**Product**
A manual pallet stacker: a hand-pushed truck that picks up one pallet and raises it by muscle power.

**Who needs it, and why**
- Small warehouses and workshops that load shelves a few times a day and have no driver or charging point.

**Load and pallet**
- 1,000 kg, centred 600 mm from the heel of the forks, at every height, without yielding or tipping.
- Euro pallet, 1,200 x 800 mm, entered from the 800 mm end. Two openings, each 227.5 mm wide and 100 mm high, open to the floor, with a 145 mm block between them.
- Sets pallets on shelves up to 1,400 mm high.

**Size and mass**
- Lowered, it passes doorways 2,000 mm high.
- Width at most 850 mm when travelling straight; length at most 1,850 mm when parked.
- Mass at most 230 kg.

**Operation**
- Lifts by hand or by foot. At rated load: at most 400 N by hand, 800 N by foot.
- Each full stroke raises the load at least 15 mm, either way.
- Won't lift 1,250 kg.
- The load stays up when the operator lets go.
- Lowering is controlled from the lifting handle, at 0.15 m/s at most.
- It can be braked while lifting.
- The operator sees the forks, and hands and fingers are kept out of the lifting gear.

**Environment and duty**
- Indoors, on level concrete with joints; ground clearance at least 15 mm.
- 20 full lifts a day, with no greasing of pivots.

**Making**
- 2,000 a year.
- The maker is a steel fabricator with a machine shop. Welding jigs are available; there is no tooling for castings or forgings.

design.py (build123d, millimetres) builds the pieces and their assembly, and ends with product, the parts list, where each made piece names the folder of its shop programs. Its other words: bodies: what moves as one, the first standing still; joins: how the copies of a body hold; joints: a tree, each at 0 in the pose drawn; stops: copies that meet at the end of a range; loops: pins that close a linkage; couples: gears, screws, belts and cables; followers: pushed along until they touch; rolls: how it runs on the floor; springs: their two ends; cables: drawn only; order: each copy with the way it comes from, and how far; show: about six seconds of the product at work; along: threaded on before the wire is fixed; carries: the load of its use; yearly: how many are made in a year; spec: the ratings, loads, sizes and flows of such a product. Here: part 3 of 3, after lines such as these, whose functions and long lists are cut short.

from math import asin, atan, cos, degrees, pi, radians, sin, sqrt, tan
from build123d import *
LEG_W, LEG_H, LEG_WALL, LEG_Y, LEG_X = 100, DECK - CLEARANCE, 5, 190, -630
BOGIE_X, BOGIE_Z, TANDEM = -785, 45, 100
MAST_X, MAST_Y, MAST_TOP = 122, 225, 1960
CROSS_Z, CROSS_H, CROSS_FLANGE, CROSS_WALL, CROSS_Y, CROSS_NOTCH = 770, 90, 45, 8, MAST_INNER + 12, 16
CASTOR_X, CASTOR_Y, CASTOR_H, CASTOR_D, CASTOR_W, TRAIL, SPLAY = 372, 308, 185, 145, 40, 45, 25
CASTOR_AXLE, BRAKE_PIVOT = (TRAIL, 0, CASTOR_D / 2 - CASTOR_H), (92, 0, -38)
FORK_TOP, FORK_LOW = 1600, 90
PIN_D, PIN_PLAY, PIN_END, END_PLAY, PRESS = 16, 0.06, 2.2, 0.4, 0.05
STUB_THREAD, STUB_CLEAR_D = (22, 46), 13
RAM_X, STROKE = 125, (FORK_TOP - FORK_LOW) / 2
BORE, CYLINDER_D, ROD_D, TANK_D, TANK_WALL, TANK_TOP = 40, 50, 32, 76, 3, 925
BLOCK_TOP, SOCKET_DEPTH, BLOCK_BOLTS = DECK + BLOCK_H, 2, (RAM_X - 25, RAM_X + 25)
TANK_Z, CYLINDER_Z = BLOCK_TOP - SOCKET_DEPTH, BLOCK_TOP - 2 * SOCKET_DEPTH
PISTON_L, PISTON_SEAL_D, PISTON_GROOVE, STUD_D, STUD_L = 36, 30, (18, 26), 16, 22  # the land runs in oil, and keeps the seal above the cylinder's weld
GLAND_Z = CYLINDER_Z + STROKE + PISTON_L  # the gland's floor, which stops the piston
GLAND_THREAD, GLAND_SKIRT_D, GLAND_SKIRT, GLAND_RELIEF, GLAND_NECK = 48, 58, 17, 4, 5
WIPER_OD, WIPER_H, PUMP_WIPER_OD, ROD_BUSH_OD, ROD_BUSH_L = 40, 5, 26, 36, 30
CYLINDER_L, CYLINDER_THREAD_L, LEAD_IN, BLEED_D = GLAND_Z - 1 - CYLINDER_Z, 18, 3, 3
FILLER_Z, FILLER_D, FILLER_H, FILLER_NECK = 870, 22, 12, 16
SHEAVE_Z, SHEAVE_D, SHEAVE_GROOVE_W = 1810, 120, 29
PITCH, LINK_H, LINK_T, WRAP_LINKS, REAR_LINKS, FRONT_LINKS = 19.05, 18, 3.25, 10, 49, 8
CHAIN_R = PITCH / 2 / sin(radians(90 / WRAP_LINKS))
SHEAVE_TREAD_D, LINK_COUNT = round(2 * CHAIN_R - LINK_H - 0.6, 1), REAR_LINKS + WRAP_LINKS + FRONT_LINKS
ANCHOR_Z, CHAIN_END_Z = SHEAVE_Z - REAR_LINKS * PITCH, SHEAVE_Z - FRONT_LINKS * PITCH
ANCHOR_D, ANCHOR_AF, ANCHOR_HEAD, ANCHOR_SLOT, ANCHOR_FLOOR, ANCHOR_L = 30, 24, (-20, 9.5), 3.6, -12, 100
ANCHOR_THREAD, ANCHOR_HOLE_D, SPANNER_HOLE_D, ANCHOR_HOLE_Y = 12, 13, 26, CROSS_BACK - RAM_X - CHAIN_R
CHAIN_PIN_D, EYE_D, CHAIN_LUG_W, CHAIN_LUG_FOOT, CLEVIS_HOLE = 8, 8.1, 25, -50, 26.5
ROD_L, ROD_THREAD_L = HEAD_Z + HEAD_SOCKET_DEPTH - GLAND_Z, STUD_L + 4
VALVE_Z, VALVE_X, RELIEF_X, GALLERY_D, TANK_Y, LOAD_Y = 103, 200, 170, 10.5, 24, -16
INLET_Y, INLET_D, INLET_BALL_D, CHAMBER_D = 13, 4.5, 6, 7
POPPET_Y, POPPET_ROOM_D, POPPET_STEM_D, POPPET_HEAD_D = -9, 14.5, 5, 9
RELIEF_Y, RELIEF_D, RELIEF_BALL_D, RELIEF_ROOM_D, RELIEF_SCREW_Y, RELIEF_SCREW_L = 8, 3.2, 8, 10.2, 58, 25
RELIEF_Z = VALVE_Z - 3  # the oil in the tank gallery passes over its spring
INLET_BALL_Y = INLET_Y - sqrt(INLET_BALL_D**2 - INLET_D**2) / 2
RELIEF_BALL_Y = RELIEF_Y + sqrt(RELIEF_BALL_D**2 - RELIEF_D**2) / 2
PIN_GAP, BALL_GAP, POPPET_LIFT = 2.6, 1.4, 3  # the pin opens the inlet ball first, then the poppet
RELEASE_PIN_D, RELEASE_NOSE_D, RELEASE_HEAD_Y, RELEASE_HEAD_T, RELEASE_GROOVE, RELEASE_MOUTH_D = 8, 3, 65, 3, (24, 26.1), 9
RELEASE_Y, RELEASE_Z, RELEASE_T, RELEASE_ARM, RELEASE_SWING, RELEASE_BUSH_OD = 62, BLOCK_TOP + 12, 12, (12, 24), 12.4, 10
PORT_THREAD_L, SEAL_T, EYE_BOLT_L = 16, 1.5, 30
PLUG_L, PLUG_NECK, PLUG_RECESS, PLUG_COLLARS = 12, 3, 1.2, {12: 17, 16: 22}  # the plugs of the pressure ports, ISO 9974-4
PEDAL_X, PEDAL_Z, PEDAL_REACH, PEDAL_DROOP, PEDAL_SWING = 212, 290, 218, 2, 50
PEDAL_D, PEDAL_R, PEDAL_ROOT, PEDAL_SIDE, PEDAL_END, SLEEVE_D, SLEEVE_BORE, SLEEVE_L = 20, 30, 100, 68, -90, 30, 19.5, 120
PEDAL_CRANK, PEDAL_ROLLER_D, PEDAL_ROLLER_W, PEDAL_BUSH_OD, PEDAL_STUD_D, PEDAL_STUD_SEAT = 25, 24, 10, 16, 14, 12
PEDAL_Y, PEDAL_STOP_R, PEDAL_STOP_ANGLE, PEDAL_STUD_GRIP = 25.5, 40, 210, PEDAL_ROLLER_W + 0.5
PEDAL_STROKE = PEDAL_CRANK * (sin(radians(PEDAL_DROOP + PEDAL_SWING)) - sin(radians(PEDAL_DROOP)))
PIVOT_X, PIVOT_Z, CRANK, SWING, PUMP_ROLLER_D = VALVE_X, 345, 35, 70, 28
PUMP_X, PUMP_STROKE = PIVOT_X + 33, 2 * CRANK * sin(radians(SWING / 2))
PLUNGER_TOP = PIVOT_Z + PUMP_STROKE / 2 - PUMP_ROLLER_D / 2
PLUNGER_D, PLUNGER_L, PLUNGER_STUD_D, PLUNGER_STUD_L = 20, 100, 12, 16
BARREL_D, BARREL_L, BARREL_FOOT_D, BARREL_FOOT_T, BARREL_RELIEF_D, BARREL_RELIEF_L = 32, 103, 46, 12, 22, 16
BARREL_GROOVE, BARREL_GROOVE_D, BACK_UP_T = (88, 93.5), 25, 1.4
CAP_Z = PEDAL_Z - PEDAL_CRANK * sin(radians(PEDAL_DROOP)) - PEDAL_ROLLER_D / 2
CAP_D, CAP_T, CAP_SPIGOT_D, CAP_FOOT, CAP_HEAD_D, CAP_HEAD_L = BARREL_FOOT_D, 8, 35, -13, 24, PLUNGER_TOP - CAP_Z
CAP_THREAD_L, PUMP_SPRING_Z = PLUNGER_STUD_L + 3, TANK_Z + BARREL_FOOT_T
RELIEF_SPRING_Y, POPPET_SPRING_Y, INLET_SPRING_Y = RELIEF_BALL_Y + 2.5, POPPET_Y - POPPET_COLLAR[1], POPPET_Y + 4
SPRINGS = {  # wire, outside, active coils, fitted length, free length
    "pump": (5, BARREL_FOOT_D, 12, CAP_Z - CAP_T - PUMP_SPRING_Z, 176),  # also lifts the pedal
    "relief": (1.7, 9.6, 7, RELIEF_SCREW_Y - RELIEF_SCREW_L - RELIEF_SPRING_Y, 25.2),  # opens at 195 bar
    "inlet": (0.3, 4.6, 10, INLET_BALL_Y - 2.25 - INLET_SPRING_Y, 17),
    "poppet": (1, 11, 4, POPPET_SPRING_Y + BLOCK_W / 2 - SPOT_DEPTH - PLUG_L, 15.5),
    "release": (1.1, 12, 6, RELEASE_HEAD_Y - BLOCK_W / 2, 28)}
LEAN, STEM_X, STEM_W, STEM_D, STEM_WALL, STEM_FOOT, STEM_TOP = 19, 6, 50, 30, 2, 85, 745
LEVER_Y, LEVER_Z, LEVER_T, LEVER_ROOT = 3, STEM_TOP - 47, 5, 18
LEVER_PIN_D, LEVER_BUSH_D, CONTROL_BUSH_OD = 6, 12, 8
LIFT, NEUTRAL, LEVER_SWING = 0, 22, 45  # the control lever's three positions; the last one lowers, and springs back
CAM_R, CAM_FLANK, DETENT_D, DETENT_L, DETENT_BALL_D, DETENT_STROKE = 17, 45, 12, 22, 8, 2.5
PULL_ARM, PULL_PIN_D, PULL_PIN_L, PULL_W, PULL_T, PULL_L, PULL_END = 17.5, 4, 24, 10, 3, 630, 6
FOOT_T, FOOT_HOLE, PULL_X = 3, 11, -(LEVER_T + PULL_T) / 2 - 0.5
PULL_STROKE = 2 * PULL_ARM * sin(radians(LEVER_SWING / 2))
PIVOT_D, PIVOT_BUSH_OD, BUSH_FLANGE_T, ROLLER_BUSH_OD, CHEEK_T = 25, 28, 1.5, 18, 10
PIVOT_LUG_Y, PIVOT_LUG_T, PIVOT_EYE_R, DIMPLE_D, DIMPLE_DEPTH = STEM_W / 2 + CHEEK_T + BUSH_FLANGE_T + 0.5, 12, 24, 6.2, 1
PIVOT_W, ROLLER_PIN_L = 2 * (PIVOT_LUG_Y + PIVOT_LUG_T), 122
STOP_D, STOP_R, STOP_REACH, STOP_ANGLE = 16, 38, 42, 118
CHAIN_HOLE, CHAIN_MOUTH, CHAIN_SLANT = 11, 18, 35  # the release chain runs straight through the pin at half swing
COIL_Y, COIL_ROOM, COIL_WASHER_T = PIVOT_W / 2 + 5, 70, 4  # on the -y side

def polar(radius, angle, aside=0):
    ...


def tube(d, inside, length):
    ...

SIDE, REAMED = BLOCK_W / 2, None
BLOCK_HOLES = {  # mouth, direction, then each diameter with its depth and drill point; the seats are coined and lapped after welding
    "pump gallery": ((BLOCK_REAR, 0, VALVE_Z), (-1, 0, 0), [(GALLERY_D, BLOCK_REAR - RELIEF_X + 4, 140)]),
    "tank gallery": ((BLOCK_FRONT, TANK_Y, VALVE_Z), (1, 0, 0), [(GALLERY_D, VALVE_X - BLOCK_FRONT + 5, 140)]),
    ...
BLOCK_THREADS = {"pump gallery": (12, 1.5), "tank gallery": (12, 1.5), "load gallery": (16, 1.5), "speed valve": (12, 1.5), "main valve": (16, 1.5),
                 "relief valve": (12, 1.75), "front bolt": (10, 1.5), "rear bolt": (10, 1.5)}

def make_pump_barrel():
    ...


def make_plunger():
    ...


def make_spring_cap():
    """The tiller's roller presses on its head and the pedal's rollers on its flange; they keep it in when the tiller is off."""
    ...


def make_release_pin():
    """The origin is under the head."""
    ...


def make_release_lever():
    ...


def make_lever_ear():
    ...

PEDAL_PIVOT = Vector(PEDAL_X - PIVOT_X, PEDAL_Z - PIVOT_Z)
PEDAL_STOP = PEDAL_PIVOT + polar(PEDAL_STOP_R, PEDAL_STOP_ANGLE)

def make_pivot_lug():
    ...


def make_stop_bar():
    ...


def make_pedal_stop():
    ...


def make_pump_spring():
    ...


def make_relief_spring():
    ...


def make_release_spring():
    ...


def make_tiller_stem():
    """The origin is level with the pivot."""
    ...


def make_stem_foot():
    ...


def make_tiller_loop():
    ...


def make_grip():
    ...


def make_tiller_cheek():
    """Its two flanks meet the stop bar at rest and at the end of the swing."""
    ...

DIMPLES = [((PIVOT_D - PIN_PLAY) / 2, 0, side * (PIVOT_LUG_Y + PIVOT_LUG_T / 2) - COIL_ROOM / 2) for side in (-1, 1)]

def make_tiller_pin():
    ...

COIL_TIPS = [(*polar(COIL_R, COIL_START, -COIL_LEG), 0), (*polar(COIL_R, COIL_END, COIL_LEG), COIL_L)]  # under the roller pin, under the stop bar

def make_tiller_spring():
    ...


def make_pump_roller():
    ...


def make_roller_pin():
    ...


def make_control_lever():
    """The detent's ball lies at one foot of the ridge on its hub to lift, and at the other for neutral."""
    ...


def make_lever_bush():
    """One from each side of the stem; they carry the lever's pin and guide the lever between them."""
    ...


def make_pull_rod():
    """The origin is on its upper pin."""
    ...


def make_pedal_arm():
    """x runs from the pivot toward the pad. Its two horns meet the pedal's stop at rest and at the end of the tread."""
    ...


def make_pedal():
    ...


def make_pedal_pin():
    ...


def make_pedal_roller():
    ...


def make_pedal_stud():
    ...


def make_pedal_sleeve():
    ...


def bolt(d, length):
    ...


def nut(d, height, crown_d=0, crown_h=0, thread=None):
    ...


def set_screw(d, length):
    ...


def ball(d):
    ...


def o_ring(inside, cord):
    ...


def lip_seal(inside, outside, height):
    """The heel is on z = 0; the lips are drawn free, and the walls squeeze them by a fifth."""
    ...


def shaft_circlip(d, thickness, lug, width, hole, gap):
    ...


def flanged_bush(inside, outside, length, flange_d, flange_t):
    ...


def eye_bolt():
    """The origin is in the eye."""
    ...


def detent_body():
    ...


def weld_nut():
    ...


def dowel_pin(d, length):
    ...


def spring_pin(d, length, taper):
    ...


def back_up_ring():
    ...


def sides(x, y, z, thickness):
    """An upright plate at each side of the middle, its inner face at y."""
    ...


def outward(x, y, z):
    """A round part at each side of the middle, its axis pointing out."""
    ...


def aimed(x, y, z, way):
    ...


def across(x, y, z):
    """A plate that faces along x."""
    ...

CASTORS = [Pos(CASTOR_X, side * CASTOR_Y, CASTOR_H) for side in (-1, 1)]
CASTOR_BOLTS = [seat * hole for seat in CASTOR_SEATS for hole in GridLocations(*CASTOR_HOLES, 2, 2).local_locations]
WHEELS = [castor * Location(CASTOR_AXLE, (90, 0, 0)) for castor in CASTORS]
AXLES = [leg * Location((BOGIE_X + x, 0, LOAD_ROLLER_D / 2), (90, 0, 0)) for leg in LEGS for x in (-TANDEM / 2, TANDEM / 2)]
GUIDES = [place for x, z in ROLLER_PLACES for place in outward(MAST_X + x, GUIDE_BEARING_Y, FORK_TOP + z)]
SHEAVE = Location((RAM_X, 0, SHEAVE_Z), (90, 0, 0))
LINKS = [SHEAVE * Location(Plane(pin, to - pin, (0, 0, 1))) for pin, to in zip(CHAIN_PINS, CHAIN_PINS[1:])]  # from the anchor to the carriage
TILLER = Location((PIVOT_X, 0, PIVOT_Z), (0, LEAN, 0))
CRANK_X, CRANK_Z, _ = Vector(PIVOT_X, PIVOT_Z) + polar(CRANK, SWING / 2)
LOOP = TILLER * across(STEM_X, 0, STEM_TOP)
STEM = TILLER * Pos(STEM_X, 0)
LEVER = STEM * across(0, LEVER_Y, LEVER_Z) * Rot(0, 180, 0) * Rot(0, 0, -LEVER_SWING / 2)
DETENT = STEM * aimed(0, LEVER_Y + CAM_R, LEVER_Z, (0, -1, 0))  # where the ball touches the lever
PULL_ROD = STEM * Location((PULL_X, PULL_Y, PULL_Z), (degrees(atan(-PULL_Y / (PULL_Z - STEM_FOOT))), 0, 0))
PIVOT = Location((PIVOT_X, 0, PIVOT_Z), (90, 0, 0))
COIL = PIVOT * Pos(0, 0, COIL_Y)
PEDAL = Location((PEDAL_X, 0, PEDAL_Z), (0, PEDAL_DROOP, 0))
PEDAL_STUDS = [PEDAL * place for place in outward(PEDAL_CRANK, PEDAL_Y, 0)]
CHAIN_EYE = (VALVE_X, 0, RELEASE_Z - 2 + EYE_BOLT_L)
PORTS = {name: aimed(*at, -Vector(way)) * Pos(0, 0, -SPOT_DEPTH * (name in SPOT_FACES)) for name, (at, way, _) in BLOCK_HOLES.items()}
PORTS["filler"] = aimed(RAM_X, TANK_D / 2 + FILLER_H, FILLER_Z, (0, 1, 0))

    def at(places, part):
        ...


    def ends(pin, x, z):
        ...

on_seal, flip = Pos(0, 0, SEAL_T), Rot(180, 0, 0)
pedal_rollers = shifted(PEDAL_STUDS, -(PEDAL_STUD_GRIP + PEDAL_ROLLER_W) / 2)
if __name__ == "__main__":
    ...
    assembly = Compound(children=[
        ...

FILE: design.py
        Pos(RELIEF_X, RELIEF_BALL_Y, RELIEF_Z) * ball(RELIEF_BALL_D),  # Relief ball-1
        aimed(RELIEF_X, RELIEF_SPRING_Y, RELIEF_Z, (0, 1, 0)) * make_relief_spring(),  # Relief spring-1
        aimed(RELIEF_X, RELIEF_SCREW_Y, RELIEF_Z, (0, 1, 0)) * set_screw(12, RELIEF_SCREW_L),  # Relief screw-1
        PORTS["relief valve"] * on_seal * nut(12, 9.6, 17.1, 24, thread=14.4),  # Relief cap-1

        aimed(VALVE_X, RELEASE_HEAD_Y, VALVE_Z, (0, -1, 0)) * make_release_pin(),  # Release pin-1
        aimed(VALVE_X, RELEASE_HEAD_Y - sum(RELEASE_GROOVE) / 2, VALVE_Z, (0, 1, 0)) * o_ring(5.5, 1.5),  # Release ring-1
        PORTS["release pin"] * make_release_spring(),  # Release spring-1
        across(VALVE_X - RELEASE_T / 2, RELEASE_Y, RELEASE_Z) * make_release_lever(),  # Release lever-1

        across(VALVE_X - RELEASE_T / 2, RELEASE_Y, RELEASE_Z) * tube(RELEASE_BUSH_OD, EYE_D, RELEASE_T),  # Release bush-1
        across(VALVE_X - 1.5 * RELEASE_T - 0.5, RELEASE_Y, RELEASE_Z) * make_lever_ear(),  # Lever ear-1
        aimed(VALVE_X, RELEASE_HEAD_Y + RELEASE_HEAD_T + 30, VALVE_Z, (0, 1, 0)) * bolt(6, 30),  # Adjusting screw-1
        *at([aimed(VALVE_X, RELEASE_Y + RELEASE_ARM[1], VALVE_Z, (0, 1, 0)), Pos(VALVE_X, 0, 2 * RELEASE_Z - BLOCK_TOP)], nut(6, 3)),  # Adjusting nut
        Pos(CHAIN_EYE) * eye_bolt(),  # Eye bolt-1
        Pos(PUMP_X, 0, TANK_Z) * make_pump_barrel(),  # Pump barrel-1
        Pos(PUMP_X, 0, TANK_Z + BARREL_L - WIPER_H) * lip_seal(PLUNGER_D, PUMP_WIPER_OD, WIPER_H),  # Pump wiper-1
        Pos(PUMP_X, 0, CAP_Z + CAP_FOOT - PLUNGER_L) * make_plunger(),  # Plunger-1
        Pos(PUMP_X, 0, TANK_Z + (sum(BARREL_GROOVE) - BACK_UP_T) / 2) * o_ring(19.5, 3),  # Pump ring-1
        Pos(PUMP_X, 0, TANK_Z + BARREL_GROOVE[1] - BACK_UP_T) * back_up_ring(),  # Back-up ring-1
        Pos(PUMP_X, 0, CAP_Z) * make_spring_cap(),  # Spring cap-1
        Pos(PUMP_X, 0, PUMP_SPRING_Z) * make_pump_spring(),  # Pump spring-1
        *at(sides(PIVOT_X, PIVOT_LUG_Y, PIVOT_Z, PIVOT_LUG_T), make_pivot_lug()),  # Pivot lug
        PIVOT * Pos(polar(STOP_R, STOP_ANGLE)) * make_stop_bar(),  # Stop bar-1
        PIVOT * Pos(PEDAL_STOP) * make_pedal_stop(),  # Pedal stop-1
        PIVOT * Pos(0, 0, COIL_ROOM / 2) * make_tiller_pin(),  # Tiller pin-1
        *at([Pos(0, -COIL_ROOM / 2) * p for p in ends("tiller", PIVOT_X, PIVOT_Z)], shaft_circlip(PIVOT_D, 1.2, 4.4, 3, 2, 3.8)),  # Pivot circlip
        *at([aimed(PIVOT_X + x - DIMPLE_DEPTH - 0.05 + 12, z + COIL_ROOM / 2, PIVOT_Z, (1, 0, 0)) for x, _, z in DIMPLES], set_screw(6, 12)),  # Pivot screw
        COIL * make_tiller_spring(),  # Tiller spring-1
        PIVOT * Pos(0, 0, PIVOT_W / 2 + COIL_ROOM - COIL_WASHER_T) * tube(44, PIVOT_D, COIL_WASHER_T),  # Pivot washer-1
        *at(sides(PIVOT_X, STEM_W / 2, PIVOT_Z, CHEEK_T), make_tiller_cheek()),  # Tiller cheek
        *at(outward(PIVOT_X, STEM_W / 2 + CHEEK_T, PIVOT_Z), flanged_bush(PIVOT_D, PIVOT_BUSH_OD, 11.5, 35, BUSH_FLANGE_T)),  # Tiller bush
        STEM * make_tiller_stem(),  # Tiller stem-1
        STEM * Pos(0, 0, STEM_FOOT - FOOT_T) * make_stem_foot(),  # Stem foot-1
        LOOP * make_tiller_loop(),  # Tiller loop-1
        LOOP * make_grip(),  # Grip-1
        Location((CRANK_X, STEM_W / 2 - 0.5, CRANK_Z), (90, 0, 0)) * make_pump_roller(),  # Pump roller-1
        *at(outward(CRANK_X, STEM_W / 2 - 15.5, CRANK_Z), tube(ROLLER_BUSH_OD, PIN_D, 15)),  # Roller bush
        Location((CRANK_X, 0, CRANK_Z), (90, 0, 0)) * make_roller_pin(),  # Roller pin-1
        LEVER * Pos(0, 0, -LEVER_T / 2) * make_control_lever(),  # Control lever-1
        LEVER * Pos(0, 0, -LEVER_T / 2) * tube(CONTROL_BUSH_OD, LEVER_PIN_D + PIN_PLAY, LEVER_T),  # Control bush-1
        *at([LEVER * side * Pos(0, 0, STEM_D / 2) for side in (Pos(), flip)], make_lever_bush()),  # Lever bush
        LEVER * Pos(0, 0, STEM_D / 2) * dowel_pin(LEVER_PIN_D, STEM_D),  # Lever pin-1
        LEVER * Pos(PULL_ARM, 0, PULL_PIN_L / 2) * spring_pin(PULL_PIN_D, PULL_PIN_L, 0.75),  # Pull pin-1
        PULL_ROD * make_pull_rod(),  # Pull rod-1
        STEM * aimed(0, STEM_W / 2, LEVER_Z, (0, 1, 0)) * weld_nut(),  # Detent nut-1
        DETENT * Pos(0, 0, 0.1 - DETENT_STROKE) * detent_body(),  # Detent body-1
        DETENT * Pos(0, 0, -DETENT_BALL_D / 2) * ball(DETENT_BALL_D),  # Detent ball-1
        *at([PEDAL * p for p in sides(0, PEDAL_Y, 0, CHEEK_T)], make_pedal_arm()),  # Pedal arm
        *at([PEDAL * p for p in outward(0, PEDAL_Y + CHEEK_T, 0)], flanged_bush(PIN_D, ROLLER_BUSH_OD, 12, 24, 1)),  # Pedal bush
        PIVOT * Pos(PEDAL_PIVOT) * make_pedal_pin(),  # Pedal pin-1
        *at(PEDAL_STUDS, make_pedal_stud()),  # Pedal stud
        *at(pedal_rollers, make_pedal_roller()),  # Pedal roller
        *at(pedal_rollers, tube(PEDAL_BUSH_OD, PEDAL_STUD_D, PEDAL_ROLLER_W)),  # Stud bush
        PEDAL * make_pedal(),  # Pedal-1
        PEDAL * aimed(PEDAL_REACH, PEDAL_END, 0, (0, 1, 0)) * make_pedal_sleeve(),  # Pedal sleeve-1
    ])


# The product

def names(piece, *numbers):
    return [f"{piece}-{n}" for n in numbers or [1]]


def ones(pieces):
    """The first copy of each piece in a comma-separated list, or the copy that is named."""
    return [piece if piece[-1].isdigit() else piece + "-1" for piece in pieces.split(", ")]


def made(pieces, material, finish, **more):
    return {name: {"folder": name.lower().replace(" ", "_").replace("-", "_"), "material": material, "finish": finish, **more} for name in pieces.split(", ")}


def bought(pieces, what, finish="zinc steel", material="steel", **more):
    return {name: {"bought": what, "finish": finish, "material": material, **more} for name in pieces.split(", ")}


def thread(d, pitch, start, end, male=True):
    return {"male": male, "d": d, "pitch": pitch, "from": start if isinstance(start, tuple) else (0, 0, start), "to": end if isinstance(end, tuple) else (0, 0, end)}


def joined(kind, piece, others):
    return [[*ones(piece), other, kind] for other in ones(others)]


def put(copies, way=None, travel=60, **more):
    return {"put": ones(copies) if isinstance(copies, str) else copies, **({"from": way, "travel": travel} if way else {}), **more}


def group(name, *steps):
    return {"group": name, "steps": list(steps)}


def thrust(d, bar):
    return round(bar * pi * d**2 / 40, -1)


def lowered(pitches, seconds, **more):
    def bend(k, first):
        return 180 / WRAP_LINKS * min(1, max(0, min(k - first, first + WRAP_LINKS - k) + 0.5))

    links = {f"chain link {k}": bend(k, REAR_LINKS - pitches) - bend(k, REAR_LINKS) for k in range(LINK_COUNT)}
    return {"move": {"ram": -pitches * PITCH, "sheave": -pitches * 180 / WRAP_LINKS, **links, **more}, "seconds": seconds, "steady": True}


def stroke(part):
    """The tiller so far through its swing, and the pedal, which its weight keeps on the spring cap."""
    drop = PUMP_STROKE / 2 - CRANK * sin(radians(SWING * (0.5 - part)))
    return {"tiller": SWING * part, "pedal": degrees(asin(min(drop, PEDAL_STROKE) / PEDAL_CRANK + sin(radians(PEDAL_DROOP)))) - PEDAL_DROOP}


def tread(part):
    return {"pedal": PEDAL_SWING * part}


def joint(name, kind, on, at, axis, span=None, **more):
    return {"name": name, "type": kind, "on": on, "moves": name, "at": list(at), "axis": axis, **({"range": span} if span else {}), **more}


X, Y, Z, BACK_X, BACK_Y, DOWN = (1, 0, 0), (0, 1, 0), (0, 0, 1), (-1, 0, 0), (0, -1, 0), (0, 0, -1)
S235, S355, C45, ALLOY, FREE_CUTTING = "mild steel S235", "structural steel S355", "steel C45", "alloy steel 42CrMo4", "free-cutting steel 11SMnPb30"
BLUE, GREY, BLACK, RED = "#2233e0 paint", "#5c5c5c paint", "#161616 paint", "#c8202a plastic"
CASTOR = "swivel castor 145 x 40 polyurethane with toe guard{}, 400 kg"
OUT = {1: BACK_Y, 2: Y, 3: BACK_Y, 4: Y}  # outward, for each copy of a pair
IN = {1: Y, 2: BACK_Y, 3: Y, 4: BACK_Y}
PLUG_THREAD = [thread(12, 1.5, 0, -12)]
PRESSURE_PLUG = "screw plug ISO 9974-4 M{}x1.5, steel, hexagon socket, with captive NBR profile sealing ring, 400 bar"
PAIR, FOUR, EIGHT = (1, 2), (1, 2, 3, 4), range(1, 9)
CASTOR_NAMES = ("Castor", "Brake castor")
LINK_NAMES = [f"{('Inner', 'Outer')[k % 2]} link-{k // 2 + 1}" for k in range(LINK_COUNT)]
RATED, HOLD_BAR, LIFT_BAR, RELIEF_BAR = 9810, 169, 179, 195  # 1,000 kg; lifting it takes 6% more than holding it, for seals, chain and bearings
SHOWN, PER_STROKE = 39, 13
COMPOSITE = "mild steel strip with sintered bronze and PTFE lining"
DETENT_UNIT = "ball plunger M12 x 22, slot, steel, heavy spring, 55 to 100 N"
STEM_UP, STEM_DOWN = tuple(TILLER.z_axis.direction), tuple(-TILLER.z_axis.direction)
STEM_BACK = tuple(TILLER.x_axis.direction)

product = {
    "name": "Manual hydraulic pallet stacker",
    "yearly": 2000,
    "pieces": {
        **made("Upright, Leg, Leg cap, Leg diaphragm, Base beam, Rear beam, Heel gusset, Cross member, Cross end, Castor arm", S355, BLUE),
        **made("Nose, Nose plate, Top beam, Top plate, Castor gusset, Push handle, Guard lug", S235, BLUE),
        **made("Guard clip, Rocker", S355, "zinc steel"),
        **made("Bogie pin, Tiller pin, Pedal pin", C45, "zinc steel"),
        **made("Roller pin", ALLOY, "zinc steel"),
        **made("Roller axle, Sheave shaft", C45, "blackened steel"),
        **made("Fork tip, Fork doubler, Backrest hoop, Backrest bar", S235, GREY),
        **made("Fork, Fork rib, Face plate, Fork beam, Carriage beam, Roller plate, Chain lug, Head socket, Head cheek, Head bridge", S355, GREY),
        **made("Stub axle", S355, GREY, threads=[thread(12, 1.75, *STUB_THREAD, male=False)]),
        **made("Guide roller, Pump roller, Pedal roller", "bearing steel 100Cr6", "blackened steel"),
        **made("Plunger", ALLOY, "chrome", threads=[thread(PLUNGER_STUD_D, 1.75, PLUNGER_L + 3, PLUNGER_L + PLUNGER_STUD_L)]),
        **made("Spring cap", ALLOY, "blackened steel", threads=[thread(PLUNGER_STUD_D, 1.75, CAP_FOOT, CAP_FOOT + CAP_THREAD_L, male=False)]),
        **made("Poppet", C45, "steel"),
        **made("Sheave, Release pin, Pedal stud", ALLOY, "blackened steel"),
        **made("Sheave spacer, Lever bush", FREE_CUTTING, "zinc steel"),
        **made("Head guide", "POM", "white plastic"),
        **made("Chain anchor", ALLOY, "blackened steel", threads=[thread(ANCHOR_THREAD, 1.75, -ANCHOR_L, ANCHOR_HEAD[0] - 3)]),
        **made("Reservoir, Pump barrel, Lever ear, Pivot lug, Stop bar, Pedal stop", S355, BLACK),
        **made("Filler boss", S355, BLACK, threads=[thread(12, 1.5, FILLER_H, -TANK_WALL, male=False)]),
        **made("Valve block", S355, BLACK, threads=[thread(*size, BLOCK_HOLES[name][0], tuple(Vector(BLOCK_HOLES[name][0]) + Vector(BLOCK_HOLES[name][1]) * PORT_THREAD_L), male=False)
                                                    for name, size in BLOCK_THREADS.items()]),

        **made("Cylinder", S355, "steel", threads=[thread(GLAND_THREAD, 1.5, CYLINDER_L, CYLINDER_L - CYLINDER_THREAD_L)]),
        **made("Gland", C45, "blackened steel", threads=[thread(GLAND_THREAD, 1.5, -GLAND_SKIRT, -GLAND_RELIEF, male=False)]),
        **made("Piston", "ductile iron", "steel", threads=[thread(STUD_D, 2, PISTON_L + 4, PISTON_L + STUD_L)]),
        **made("Piston washer", "ductile iron", "steel"),
        **made("Ram rod", "hardened shaft steel", "chrome", threads=[thread(STUD_D, 2, 0, ROD_THREAD_L, male=False)]),
        **made("U-bolt, Pull rod", S235, "zinc steel"),
        **made("Release lever", S235, "zinc steel", threads=[thread(6, 1, *[(x, VALVE_Z - RELEASE_Z, RELEASE_T / 2) for x in RELEASE_ARM], male=False),
                                                             thread(6, 1, *[(-RELEASE_Y, z, RELEASE_T / 2) for z in (RELEASE_Z - BLOCK_TOP, -2)], male=False)]),
        **made("Pump spring, Relief spring, Inlet spring, Poppet spring, Release spring, Tiller spring", "spring steel", "steel"),
        **made("Tiller stem, Stem foot, Tiller cheek, Tiller loop, Pedal, Pedal arm, Control lever", S355, GREY),
        **made("Grip", "TPE", "#4a4a4a plastic"),
        **made("Pedal sleeve", "rubber EPDM", "black rubber"),
        **bought("Guard", "welded wire mesh 82 x 16 x 4, galvanised, cut and folded to size", grams=5400),
        **bought("Inner link, Outer link", f"leaf chain LH1234, {LINK_COUNT} pitches, 75.6 kN", "blackened steel"),
        **bought("Load roller", "pallet truck roller 80 x 60 polyurethane, two 6204 bearings, 500 kg", RED, "polyurethane", grams=700),
        **bought("Load roller bearings", "pallet truck roller 80 x 60 polyurethane, two 6204 bearings, 500 kg", "steel", grams=220),
        **bought("Castor plate, Castor fork", CASTOR.format("")),
        **bought("Castor wheel", CASTOR.format(""), BLACK, "cast iron"),
        **bought("Castor tyre", CASTOR.format(""), RED, "polyurethane"),
        **bought("Brake castor plate, Brake castor fork, Brake castor pedal", CASTOR.format(" and brake")),
        **bought("Brake castor wheel", CASTOR.format(" and brake"), BLACK, "cast iron"),
        **bought("Brake castor tyre", CASTOR.format(" and brake"), RED, "polyurethane"),
        **bought("Bearing inner ring, Bearing outer ring", "double-row ball bearing 3206-2RS, 30 x 62 x 23.8, 21 kN static", "steel", "bearing steel"),
        **bought("Sheave inner ring, Sheave outer ring", "sealed cylindrical roller bearing SL04 5006-PP, 30 x 55 x 34, 67 kN static", "steel", "bearing steel"),
        **bought("Sheave circlip", "bore circlip DIN 472 55 x 2, groove 58 x 2.15", "blackened steel", "spring steel", flexible=True),
        **bought("Pin circlip", "shaft circlip DIN 471 16 x 1, groove 15.2 x 1.1", "blackened steel", "spring steel", flexible=True),
        **bought("Pivot circlip", "shaft circlip DIN 471 25 x 1.2, groove 23.9 x 1.3", "blackened steel", "spring steel", flexible=True),
        **bought("Shaft circlip", "shaft circlip DIN 471 30 x 1.5, groove 28.6 x 1.6", "blackened steel", "spring steel", flexible=True),
        **bought("Bore circlip", "bore circlip DIN 472 62 x 2, groove 65 x 2.15", "blackened steel", "spring steel", flexible=True),
        **bought("Clevis pin", "hardened anchor pin 8 x 30 for leaf chain LH1234, 2 mm cross hole", material=ALLOY),
        **bought("Split pin", "opened split pin ISO1234 2 x 16, in 8 mm pin, zinc-plated steel", material="mild steel", flexible=True),
        **bought("Eye bolt", "eye bolt DIN 444 B M6 x 30", threads=[thread(6, 1, -8, -EYE_BOLT_L)]),
        **bought("Detent body", DETENT_UNIT, "blackened steel", threads=[thread(DETENT_D, 1.75, 0, -DETENT_L)]),
        **bought("Detent ball", DETENT_UNIT, "steel", "hardened steel"),
        **bought("Detent nut", "hexagon weld nut DIN 929 M12", GREY, "mild steel", threads=[thread(DETENT_D, 1.75, 0, 10, male=False)]),
        **bought("Speed valve", "screw-in lowering brake valve M12x1.5, pressure-compensated 4.5 l/min, free flow back, 315 bar", "steel", threads=PLUG_THREAD),
        **bought("Pull pin", "slotted spring pin ISO 8752 4 x 24, heavy duty, 11.24 kN", "blackened steel", "spring steel"),
        **bought("Lever pin", "dowel pin ISO 8734 6 x 30, hardened and ground", "steel", "hardened steel"),
        **bought("Tiller bush", "flanged composite bush 25 x 28 x 11.5, flange 35", "steel", COMPOSITE),
        **bought("Pedal bush", "flanged composite bush 16 x 18 x 12, flange 24", "steel", COMPOSITE),
        **bought("Roller bush", "wrapped composite bush 16 x 18 x 15", "steel", COMPOSITE),
        **bought("Stud bush", "wrapped composite bush 14 x 16 x 10", "steel", COMPOSITE),
        **bought("Rod bush", "wrapped composite bush 32 x 36 x 30", "steel", COMPOSITE),
        **bought("Release bush", "wrapped composite bush 8 x 10 x 12", "steel", COMPOSITE),
        **bought("Control bush", "wrapped composite bush 6 x 8 x 6, cut to 5 mm", "steel", COMPOSITE),
        **bought("Back-up ring", "scarf-cut back-up ring 20 x 25 x 1.4, ISO 3601-4", "white plastic", "PTFE", flexible=True),
        **bought("Piston seal", "hydraulic rod seal 30 x 40 x 7, polyurethane u-cup, 400 bar", "blue", "polyurethane rubber AU"),
        **bought("Rod wiper", "press-in wiper 32 x 40 x 5", "black rubber", "rubber NBR"),
        **bought("Pump wiper", "press-in wiper 20 x 26 x 5", "black rubber", "rubber NBR"),
        **bought("Port seal", "bonded seal M12, 12.7 x 18 x 1.5, nitrile, 400 bar"),
        **bought("Valve seal", PRESSURE_PLUG.format(16), "black rubber", "rubber NBR"),
        **bought("Gallery seal", PRESSURE_PLUG.format(12), "black rubber", "rubber NBR"),

        **bought("Gallery plug", PRESSURE_PLUG.format(12), threads=[thread(12, 1.5, -PLUG_NECK, -PLUG_L)]),
        **bought("Drain plug", "screw plug DIN910 M12x1.5, steel, hexagon head 13, with magnet", "#d0281e paint", threads=PLUG_THREAD),
        **bought("Breather", "breather plug M12x1.5, hexagon head 13", threads=PLUG_THREAD),
        **bought("Valve plug", PRESSURE_PLUG.format(16), threads=[thread(16, 1.5, -PLUG_NECK, -PLUG_L)]),
        **{name: {"bought": size} for name, size in {
            "Guard screw": "ISO7380 M6x16", "Guard washer": "ISO7089 M6", "Castor bolt": "ISO4017 M10x30", "Castor nut": "ISO7040 M10", "Block bolt": "ISO4017 M10x20",
            "Thrust ball": "BALL 10", "Thrust screw": "ISO4017 M12x55", "Thrust nut": "ISO4035 M12", "Head screw": "ISO4026 M8x12", "Head bolt": "ISO4017 M8x35", "Head washer": "ISO7089 M8", "Pivot screw": "ISO4026 M6x12",
            "Pivot washer": "ISO7089 M24", "Anchor nut": "ISO4032 M12", "U-bolt nut": "ISO7040 M8", "Inlet ball": "BALL 6", "Relief ball": "BALL 8",
            "Relief screw": "ISO4026 M12x25", "Relief cap": "DIN1587 M12", "Adjusting screw": "ISO4017 M6x30", "Adjusting nut": "ISO4035 M6",
            "Reservoir ring": "ORING 66x3", "Pump ring": "ORING 19.5x3", "Release ring": "ORING 5.5x1.5"}.items()}},
    "bodies": {
        "frame": [],
        "ram": ones("Ram rod, Piston, Piston seal, Piston washer, Head socket, Head cheek-1, Head cheek-2, Head bridge, Head guide, Head bolt-1, Head bolt-2, Head washer-1, Head washer-2, Head screw, Sheave shaft, Sheave spacer-1, "
                    "Sheave spacer-2, Sheave inner ring, Shaft circlip-5, Shaft circlip-6"),
        "sheave": ones("Sheave, Sheave outer ring, Sheave circlip"),
        "carriage": ones("Face plate, Fork beam, Carriage beam, Backrest hoop, Chain lug, Clevis pin-2, Split pin-2")
        + [f"{piece}-{n}" for n in PAIR for piece in ("Fork", "Fork tip", "Fork doubler", "Backrest bar", "Roller plate")]
        + [f"{piece}-{n}" for n in FOUR for piece in ("Fork rib", "Stub axle", "Bearing inner ring", "Shaft circlip", "Thrust ball", "Thrust screw", "Thrust nut")],
        **{f"guide {n}": [f"Guide roller-{n}", f"Bearing outer ring-{n}", f"Bore circlip-{n}"] for n in FOUR},
        **{f"bogie {n}": [f"{piece}-{k}" for k in (2 * n - 1, 2 * n) for piece in ("Rocker", "Roller axle", "Load roller bearings")] for n in PAIR},
        **{f"roller {n}": names("Load roller", n) for n in FOUR},
        **{f"swivel {n}": [f"{castor} fork-1"] for n, castor in zip(PAIR, CASTOR_NAMES)},
        **{f"wheel {n}": [f"{castor} wheel-1", f"{castor} tyre-1"] for n, castor in zip(PAIR, CASTOR_NAMES)},
        **{f"chain link {k}": [link] for k, link in enumerate(LINK_NAMES)},
        "brake": ones("Brake castor pedal"),
        "tiller": ones("Tiller stem, Tiller loop, Grip, Tiller cheek-1, Tiller cheek-2, Tiller bush-1, Tiller bush-2, Roller pin, Pin circlip-5, "
                       "Pin circlip-6, Stem foot, Lever pin, Lever bush-1, Lever bush-2, Detent nut, Detent body"),
        "pedal": ones("Pedal, Pedal sleeve") + [f"Pedal {piece}-{n}" for n in PAIR for piece in ("arm", "bush", "stud")],
        **{f"pedal roller {n}": [f"Pedal roller-{n}", f"Stud bush-{n}"] for n in PAIR},
        "pump roller": ones("Pump roller, Roller bush-1, Roller bush-2"),
        "plunger": ones("Plunger, Spring cap, Pump spring"),
        "control": ones("Control lever, Control bush, Pull pin"),
        "detent": ones("Detent ball"),
        "pull rod": ones("Pull rod"),
        "release": ones("Release lever, Release bush, Adjusting screw, Adjusting nut-1, Adjusting nut-2, Eye bolt"),
        "release pin": ones("Release pin, Release ring"),
        "inlet": ones("Inlet ball"),
        "poppet": ones("Poppet")},
    "joins": [  # MIG welds; the roots of the forks are bevelled and welded through, but drawn square
        *[join for n in PAIR for join in [
            *joined("weld", f"Leg-{n}", f"Base beam, Leg diaphragm-{n}, Leg cap-{n}, Upright-{n}, Nose-{n}, Nose plate-{n}"), *joined("weld", f"Nose-{n}", f"Nose plate-{n}"),
            *joined("weld", "Rear beam", f"Leg cap-{n}, Heel gusset-{n}"), *joined("weld", f"Cross end-{n}", f"Cross member, Upright-{n}"),
            *joined("weld", f"Upright-{n}", f"Leg cap-{n}, Leg diaphragm-{n}, Cross member, Top beam, Top plate-{n}, Heel gusset-{n}, Castor arm-{n}, Castor gusset-{n}, Push handle-{n}"),
            *[[f"Upright-{n}", f"Guard lug-{k}", "weld"] for k in range(n, 9, 2)],
            *joined("weld", f"Top plate-{n}", "Top beam"), *joined("weld", f"Castor arm-{n}", f"Castor gusset-{n}"),
            *joined("weld", f"Fork-{n}", f"Fork tip-{n}, Fork rib-{2 * n - 1}, Fork rib-{2 * n}, Fork doubler-{n}, Face plate, Fork beam"),
            *joined("weld", "Backrest hoop", f"Fork doubler-{n}, Backrest bar-{n}"), *joined("weld", "Face plate", f"Backrest bar-{n}"),
            *joined("weld", f"Roller plate-{n}", f"Face plate, Fork beam, Carriage beam, Stub axle-{n}, Stub axle-{n + 2}"),
            *joined("weld", f"Cross end-{n + 2}", "Cross member"),
            *joined("weld", f"Head cheek-{n}", "Head socket, Head bridge"),
            *joined("weld", f"Pivot lug-{n}", "Reservoir, Stop bar, Pedal stop"),
            *joined("weld", f"Tiller cheek-{n}", "Tiller stem"), *joined("weld", f"Pedal arm-{n}", "Pedal"),
            *[join for k in (2 * n - 1, 2 * n) for join in joined("press", f"Rocker-{k}", f"Roller axle-{2 * n - 1}, Roller axle-{2 * n}")],
            *joined("press", f"Tiller bush-{n}", f"Tiller cheek-{n}"), *joined("press", f"Pedal arm-{n}", f"Pedal bush-{n}, Pedal stud-{n}"),
            *joined("press", f"Stud bush-{n}", f"Pedal roller-{n}"), *joined("press", "Lever pin", f"Lever bush-{n}"), *joined("snap", "Pedal pin", f"Pin circlip-{n + 6}"),
            *joined("press", f"Roller bush-{n}", "Pump roller"),
            *joined("snap", f"Bogie pin-{n}", f"Pin circlip-{2 * n - 1}, Pin circlip-{2 * n}"), *joined("snap", "Roller pin", f"Pin circlip-{n + 4}"),
            *joined("snap", "Tiller pin", f"Pivot circlip-{n}"), *joined("snap", "Sheave shaft", f"Shaft circlip-{n + 4}"),
            *joined("glue", f"Block bolt-{n}", "Valve block"), *joined("glue", f"Head bolt-{n}", "Head bridge"), *joined("glue", f"Pivot screw-{n}", f"Pivot lug-{n}")]],  # glue is thread locker
        *joined("weld", "Base beam", "Rear beam"), *joined("weld", "Face plate", "Backrest hoop, Fork beam, Carriage beam"),
        *joined("weld", "Backrest hoop", "Fork beam, Carriage beam"), *joined("weld", "Chain lug", "Fork beam"),
        *joined("weld", "Valve block", "Cylinder, Reservoir, Pump barrel, Lever ear"), *joined("weld", "Reservoir", "Filler boss"),
        *joined("weld", "Tiller stem", "Tiller loop, Stem foot, Detent nut"),
        *joined("overmould", "Grip", "Tiller loop"), *joined("press", "Pedal sleeve", "Pedal"), *joined("press", "Pull pin", "Control lever"),
        *joined("press", "Control bush", "Control lever"), *joined("press", "Release bush", "Release lever"),
        *joined("press", "Gland", "Rod wiper, Rod bush"), *joined("press", "Pump wiper", "Pump barrel"), *joined("press", "Piston seal", "Piston"),
        *[[f"Guide roller-{n}", f"Bearing outer ring-{n}", "press"] for n in FOUR], *joined("press", "Sheave", "Sheave outer ring"),
        *[join for n in FOUR for join in joined("snap", f"Stub axle-{n}", f"Shaft circlip-{n}") + joined("snap", f"Guide roller-{n}", f"Bore circlip-{n}")],
        *joined("snap", "Sheave", "Sheave circlip"), *joined("glue", "Plunger", "Spring cap"), *joined("glue", "Detent body", "Detent nut"),
        *[[f"Guard screw-{n}", f"Guard lug-{n}", "glue"] for n in EIGHT], *joined("glue", "Head screw", "Head socket"), *joined("glue", "Piston", "Ram rod")],
    "joints": [
        joint("ram", "slide", "frame", (RAM_X, 0, GLAND_Z), Z, (-STROKE, 0), holds_by="load"),  # the oil that the poppet shuts in holds it
        joint("carriage", "slide", "frame", (MAST_X, 0, FORK_TOP), Z, (FORK_LOW - FORK_TOP, 0)),
        joint("sheave", "hinge", "ram", SHEAVE.position, Y),
        *[joint(f"chain link {k}", "hinge", f"chain link {k - 1}" if k else "frame", link.position, BACK_Y, (-90, 90), limp=True) for k, link in enumerate(LINKS)],
        *[joint(f"guide {n}", "hinge", "carriage", place.position, Y) for n, place in zip(FOUR, GUIDES)],
        *[joint(f"bogie {n}", "hinge", "frame", (BOGIE_X, y, BOGIE_Z), Y, slack=True)
          for n, y in zip(PAIR, (-LEG_Y, LEG_Y))],  # the floor sets its tilt, and it has no stop
        *[joint(f"roller {n}", "hinge", f"bogie {(n + 1) // 2}", place.position, Y) for n, place in zip(FOUR, AXLES)],
        *[joint(f"swivel {n}", "hinge", "frame", place.position, Z) for n, place in zip(PAIR, CASTORS)],
        *[joint(f"wheel {n}", "hinge", f"swivel {n}", place.position, Y) for n, place in zip(PAIR, WHEELS)],
        joint("brake", "hinge", "swivel 2", (CASTORS[1] * Pos(BRAKE_PIVOT)).position, Y, (0, 15), holds_by=ones("Brake castor pedal, Brake castor fork")),
        joint("tiller", "hinge", "frame", TILLER.position, Y, (0, SWING), holds_by="hand"),  # its own spring keeps it parked
        joint("pedal", "hinge", "frame", PEDAL.position, Y, (0, PEDAL_SWING), holds_by="hand"),  # the pump's spring lifts it to its stop
        *[joint(f"pedal roller {n}", "hinge", "pedal", place.position, Y) for n, place in zip(PAIR, PEDAL_STUDS)],
        joint("pump roller", "hinge", "tiller", (CRANK_X, 0, CRANK_Z), Y),
        joint("plunger", "slide", "frame", (PUMP_X, 0, PLUNGER_TOP), Z, (-PUMP_STROKE, 0)),
        joint("control", "hinge", "tiller", LEVER.position, tuple(LEVER.z_axis.direction), (LIFT, LEVER_SWING),
              holds_by=ones("Detent ball, Control lever")),  # the release spring returns it to NEUTRAL
        joint("detent", "slide", "tiller", DETENT.position, Y, (0, DETENT_STROKE - 0.1)),
        joint("pull rod", "turn-slide", "tiller", (STEM * Pos(PULL_X, 0, STEM_FOOT)).position, tuple(PULL_ROD.z_axis.direction), (0, PULL_STROKE), about=STEM_BACK),
        joint("release", "hinge", "frame", (VALVE_X, RELEASE_Y, RELEASE_Z), BACK_X, (0, RELEASE_SWING)),
        joint("release pin", "slide", "frame", (VALVE_X, SIDE, VALVE_Z), BACK_Y, (0, PIN_GAP + BALL_GAP + POPPET_LIFT)),
        joint("inlet", "slide", "frame", (VALVE_X, INLET_BALL_Y, VALVE_Z), BACK_Y, (0, BALL_GAP + POPPET_LIFT)),
        joint("poppet", "slide", "frame", (VALVE_X, POPPET_Y, VALVE_Z), BACK_Y, (0, POPPET_LIFT))],
    "stops": [
        {"joint": "ram", "at": 0, "between": ones("Piston washer, Gland")},
        {"joint": "ram", "at": -STROKE, "between": ones("Piston, Valve block")},
        *[{"joint": "tiller", "at": angle, "between": ones("Tiller cheek, Stop bar")} for angle in (0, SWING)],
        *[{"joint": "pedal", "at": angle, "between": ones("Pedal arm, Pedal stop")} for angle in (0, PEDAL_SWING)],
        *[{"joint": "control", "at": angle, "between": ones("Control lever, Tiller stem")} for angle in (LIFT, LEVER_SWING)]],
    "loops": [{"between": [f"chain link {LINK_COUNT - 1}", "carriage"], "at": (RAM_X - CHAIN_R, 0, CHAIN_END_Z), "axis": Y},
              {"between": ["control", "pull rod"], "at": tuple(PULL_ROD.position), "axis": STEM_BACK}],
    "couples": [
        {"follows": "carriage", "drive": "ram", "ratio": 2, "cable": True},  # the leaf chain
        {"follows": "release", "drive": "pull rod.slide", "ratio": RELEASE_SWING / PULL_STROKE, "cable": True}],
    "followers": [
        {"joint": "plunger", "between": ones("Spring cap, Pump roller, Pedal roller"), "toward": 1},
        {"joint": "detent", "between": ones("Detent ball, Control lever"), "toward": -1},
        {"joint": "release pin", "between": ones("Release pin, Adjusting screw"), "toward": -1},
        {"joint": "inlet", "between": ones("Inlet ball, Release pin"), "toward": -1},
        {"joint": "poppet", "between": ones("Poppet, Inlet ball"), "toward": -1}],
    "springs": [
        {"copy": "Pump spring-1", "from": ["plunger", (PUMP_X, 0, CAP_Z - CAP_T)], "to": ["frame", (PUMP_X, 0, PUMP_SPRING_Z)]},
        {"copy": "Tiller spring-1", "from": ["frame", tuple((COIL * Pos(COIL_TIPS[1])).position)], "to": ["tiller", tuple((COIL * Pos(COIL_TIPS[0])).position)]},
        {"copy": "Release spring-1", "from": ["frame", (VALVE_X, SIDE, VALVE_Z)], "to": ["release pin", (VALVE_X, RELEASE_HEAD_Y, VALVE_Z)]},
        {"copy": "Inlet spring-1", "from": ["poppet", (VALVE_X, INLET_SPRING_Y, VALVE_Z)], "to": ["inlet", (VALVE_X, INLET_SPRING_Y + SPRINGS["inlet"][3], VALVE_Z)]},
        {"copy": "Poppet spring-1", "from": ["poppet", (VALVE_X, POPPET_SPRING_Y, VALVE_Z)], "to": ["frame", (VALVE_X, POPPET_SPRING_Y - SPRINGS["poppet"][3], VALVE_Z)]}],
    "cables": [
        {"d": 7, "finish": "zinc steel", "through": [  # the release chain, DIN 5685 A 2.5 x 14, hooked in pull rod and eye bolt; its links are left out
            ["pull rod", tuple((PULL_ROD * Pos(0, 0, -PULL_L - PULL_END)).position), STEM_DOWN],
            ["frame", (PIVOT_X, 0, PIVOT_Z), (-cos(radians(CHAIN_SLANT)), 0, -sin(radians(CHAIN_SLANT)))], ["frame", (PIVOT_X - 12, 0, PIVOT_Z - PIVOT_D), DOWN], ["release", CHAIN_EYE, DOWN]]},
        {"d": 2, "finish": "blackened steel", "through": [
            ["frame", (RAM_X + CHAIN_R, 0, ANCHOR_Z), Z], ["ram", (RAM_X + CHAIN_R, 0, SHEAVE_Z), Z], ["ram", (RAM_X, 0, SHEAVE_Z + CHAIN_R), BACK_X],
            ["ram", (RAM_X - CHAIN_R, 0, SHEAVE_Z), DOWN], ["carriage", (RAM_X - CHAIN_R, 0, CHAIN_END_Z), DOWN]]}],
    "rolls": {"along": BACK_X, "wheels": [*[[f"roller {n}", f"Load roller-{n}"] for n in FOUR], *[[f"wheel {n}", f"{castor} tyre-1"] for n, castor in zip(PAIR, CASTOR_NAMES)]]},
    "order": [
        # Frame weldment
        put("Base beam"),

        *[step for n in PAIR for step in (
            put(f"Leg-{n}", OUT[n]), put(f"Leg diaphragm-{n}", Z), put(f"Leg cap-{n}", X), put(f"Nose-{n}", BACK_X), put(f"Nose plate-{n}", Z))],
        put("Rear beam", X), put(names("Upright", *PAIR), Z), put("Cross member, Top beam", X), *[put(f"Cross end-{n}", OUT[n]) for n in PAIR],
        put(names("Cross end", 3, 4), BACK_X, 120),
        put(names("Top plate", *PAIR), Z, 80),
        put(names("Heel gusset", *PAIR), X), put(names("Castor arm", *PAIR), X, 120), put(names("Castor gusset", *PAIR), X),
        put(names("Push handle", *PAIR) + names("Guard lug", *EIGHT), X),
        # Wheels
        *[step for n in PAIR for step in (
            group(f"bogie {n}", put(f"Rocker-{2 * n - 1}"), put(names("Roller axle", 2 * n - 1, 2 * n), Y),
                  *[put([f"Load roller-{k}", f"Load roller bearings-{k}"], Y, 90) for k in (2 * n - 1, 2 * n)], put(f"Rocker-{2 * n}", Y)),
            put([f"@bogie {n}"], Z, 100), put(f"Bogie pin-{n}", OUT[n], 120), put(f"Pin circlip-{2 * n - 1}", BACK_Y, 10), put(f"Pin circlip-{2 * n}", Y, 10))],
        put("Castor plate, Castor fork, Castor wheel, Castor tyre", X, 250),
        put("Brake castor plate, Brake castor fork, Brake castor wheel, Brake castor tyre, Brake castor pedal", X, 250),
        put(names("Castor bolt", *EIGHT), Z, 40),
        *[put(f"Castor nut-{k + 1}", path=[(0, 0, -15.2), (130 if place.position.X > CASTOR_X else -100, 0, 0)]) for k, place in enumerate(CASTOR_BOLTS)],
        # Hydraulic unit
        group("piston", put("Piston"), put("Piston seal", Z), put("Piston washer", Z), put("Ram rod", Z)),
        group("gland", put("Gland"), put("Rod bush", Z), put("Reservoir ring", DOWN), put("Rod wiper", Z)),
        group("plunger", put("Plunger"), put("Spring cap", Z)),
        *[group(f"pedal stud {n}", put(f"Pedal roller-{n}"), put(f"Stud bush-{n}", OUT[n]), put(f"Pedal stud-{n}", IN[n])) for n in PAIR],
        group("pedal", put("Pedal"), put("Pedal arm-2", BACK_Y, 90), put("Pedal arm-1", BACK_Y), put("Pedal sleeve", BACK_Y, 130),
              *[step for n in PAIR for step in (put(f"Pedal bush-{n}", OUT[n]), put([f"@pedal stud {n}"], path=[tuple(12 * Vector(IN[n])), (0, 0, 60)]))]),
        group("release pin", put("Release pin"), put("Release ring", BACK_Y)),
        group("release lever", put("Release lever"), put("Release bush", X), put("Adjusting nut-1", Y), put("Adjusting screw", Y), put("Adjusting nut-2", Z), put("Eye bolt", Z)),
        group("unit", put("Valve block"), put("Cylinder", Z), put("Reservoir", Z, 820), put("Pump barrel, Lever ear", Z), put("Filler boss", Y),
              put(names("Pivot lug", *PAIR), X, 100), put("Stop bar, Pedal stop", BACK_Y, 130),
              put("Inlet ball", BACK_Y, 70), put("Inlet spring", BACK_Y), put("Poppet", BACK_Y), put("Poppet spring", BACK_Y), put("Valve plug, Valve seal", BACK_Y),
              put("Relief ball", Y), put("Relief spring", Y), put("Relief screw", Y), put(names("Port seal", 2, 3), Y), put("Relief cap, Breather", Y),
              put("Gallery plug, Gallery seal", X), put("Speed valve", BACK_X, 100), put("Valve plug-2, Valve seal-2", BACK_X), put("Port seal-1", BACK_X), put("Drain plug", BACK_X),
              put("Release spring", Y), put(["@release pin"], Y), put(["@release lever"], Y, 100), put("Clevis pin-3", X, 35), put("Split pin-3", Y, 20),
              put(["@piston"], Z), put(["@gland"], Z, 860), put("Back-up ring", Z), put("Pump ring", Z), put("Pump wiper", Z), put("Pump spring", Z, 140), put(["@plunger"], Z, 200),
              put(["@pedal"], path=[(20, 0, 14), (120, 0, 0)]), put("Pedal pin", BACK_Y, 120), put("Pin circlip-7", BACK_Y), put("Pin circlip-8", Y)),  # a press holds the spring cap down until this pin is in
        put(["@unit"], BACK_X, 300), put(names("Block bolt", *PAIR), DOWN, 25), put("U-bolt", BACK_X, 150), put(names("U-bolt nut", *PAIR), X),
        # Head
        group("sheave", put("Sheave"), put("Sheave inner ring, Sheave outer ring", Y), put("Sheave circlip", Y),
              put("Sheave spacer-1", BACK_Y), put("Sheave spacer-2", Y)),
        group("head", put("Head socket"), put("Head cheek-1", BACK_Y), put("Head cheek-2", Y), put("Head bridge", Z), put(["@sheave"], X, 120),
              put("Sheave shaft", Y, 80), put("Shaft circlip-5", BACK_Y), put("Shaft circlip-6", Y)),
        # Carriage
        *[group(f"fork {n}", put(f"Fork-{n}"), put(names("Fork rib", 2 * n - 1, 2 * n), DOWN), put(f"Fork tip-{n}", BACK_X, 130), put(f"Fork doubler-{n}", OUT[n])) for n in PAIR],
        *[group(f"guide {n}", put(f"Guide roller-{n}"), put([f"Bearing inner ring-{n}", f"Bearing outer ring-{n}"], IN[n]), put(f"Bore circlip-{n}", IN[n])) for n in FOUR],
        group("carriage", put("Face plate"), put("Fork beam, Carriage beam", X), put(["@fork 1", "@fork 2"], DOWN, 70), put(names("Backrest bar", *PAIR), Z),
              put("Backrest hoop", BACK_X), put(names("Chain lug") + names("Roller plate", *PAIR), X),
              *[put(f"Stub axle-{n}", OUT[n]) for n in FOUR],
              *[step for n in FOUR for step in (put([f"@guide {n}"], OUT[n]), put(f"Shaft circlip-{n}", OUT[n]), put(f"Thrust ball-{n}", IN[n], 70),
                                                put(f"Thrust nut-{n}", IN[n]), put(f"Thrust screw-{n}", IN[n], 70))]),
        put(["@carriage"], Z, 450), put(["@head"], path=[(0, 0, 30), (-14, 0, 0), (0, 0, 330)]), put("Head screw", X),
        put("Head guide", Z), put(names("Head washer", *PAIR), Z), put(names("Head bolt", *PAIR), Z),
        put("Anchor nut-2", Z), put("Chain anchor", Z, 70), put("Anchor nut-1", DOWN, 100), put(LINK_NAMES, in_place="threaded"),
        put(names("Clevis pin", *PAIR), BACK_Y, 40), put(names("Split pin", *PAIR), Z, 20),
        # Guard and tiller
        put("Guard", X, 120), *[put(names(piece, *range(n, 9, 2)), IN[n], 30) for n in PAIR for piece in ("Guard clip", "Guard washer", "Guard screw")],
        group("pump roller", put("Pump roller"), put("Roller bush-1", BACK_Y), put("Roller bush-2", Y)),
        group("control lever", put("Control lever"), put("Control bush", STEM_BACK)),
        group("tiller", put("Tiller stem"), put("Stem foot", STEM_DOWN), put("Tiller cheek-1", BACK_Y), put("Tiller cheek-2", Y), put("Tiller loop", STEM_UP, 240), put("Detent nut", Y, 30),
              put("Grip", in_place="poured"),  # injection-moulded onto the welded and coated tiller
              put("Tiller bush-1", BACK_Y), put("Tiller bush-2", Y), put("Pull rod", tuple(-PULL_ROD.z_axis.direction), 720),
              put(["@pump roller"], X, 80), put("Roller pin", BACK_Y, 110), put("Pin circlip-5", BACK_Y), put("Pin circlip-6", Y),
              put(["@control lever"], path=[(0, -50, 0), tuple(-60 * Vector(STEM_BACK))]), put("Lever bush-1", tuple(-Vector(STEM_BACK))), put("Lever bush-2", STEM_BACK),
              put("Lever pin, Pull pin", STEM_BACK), put("Detent body, Detent ball", Y)),

        put(["@tiller"], X, 200), put("Tiller spring", path=[(0, -12, 0), (0, 0, -60), (-300, 0, 0)]),  # a foot on the pedal holds the plunger down meanwhile
        put("Tiller pin", BACK_Y, 320), put("Pivot washer", BACK_Y, 12), put("Pivot circlip-1", BACK_Y, 10), put("Pivot circlip-2", Y, 10), put(names("Pivot screw", *PAIR), X, 30)],
    "show": [
        {"move": {"control": LEVER_SWING}, "seconds": 0.3}, *[lowered(k + 1, 0.05) for k in range(SHOWN)], {"move": {"control": 0}, "seconds": 0.3},
        *[step for start, pump in zip(range(SHOWN, 0, -PER_STROKE), (tread, stroke, stroke)) for step in (
            *[lowered(start - k, 0.06, **pump(k / PER_STROKE)) for k in range(1, PER_STROKE + 1)], {"move": pump(0), "seconds": 0.4})]],
    "carries": [{"on": names("Fork", *PAIR), "newtons": RATED}],
    "spec": {
        "size": [1705, 755, None], "grams": 227000,
        "work": [{"drive": "tiller", "by": "arm", "out": "plunger", "travel": PUMP_STROKE, "newtons": thrust(PLUNGER_D, LIFT_BAR)},
                 {"drive": "pedal", "by": "foot", "out": "plunger", "travel": PEDAL_STROKE, "newtons": thrust(PLUNGER_D, LIFT_BAR)},
                 {"drive": "ram", "by": "fluid", "out": "carriage", "travel": FORK_TOP - FORK_LOW, "newtons": RATED, "rated": thrust(BORE, RELIEF_BAR)},
                 {"drive": "control", "by": "hand", "out": "poppet", "travel": 1, "newtons": thrust(CHAMBER_D, HOLD_BAR)}],
        "loads": [{"in": "Cylinder-1", "bar": RELIEF_BAR}, {"in": "Pump barrel-1", "bar": RELIEF_BAR}, {"joint": "tiller", "newtons": 400}, {"joint": "pedal", "newtons": 1000}],
        "flows": [{"of": "hydraulic oil", "bar": HOLD_BAR, "in": (RAM_X, 0, CROSS_Z), "out": (RAM_X, (TANK_D + CYLINDER_D) / 4, TANK_Z + 50),
                   "open": {"control": LEVER_SWING}, "shut": {"control": NEUTRAL}, "bore": 1}]},
}
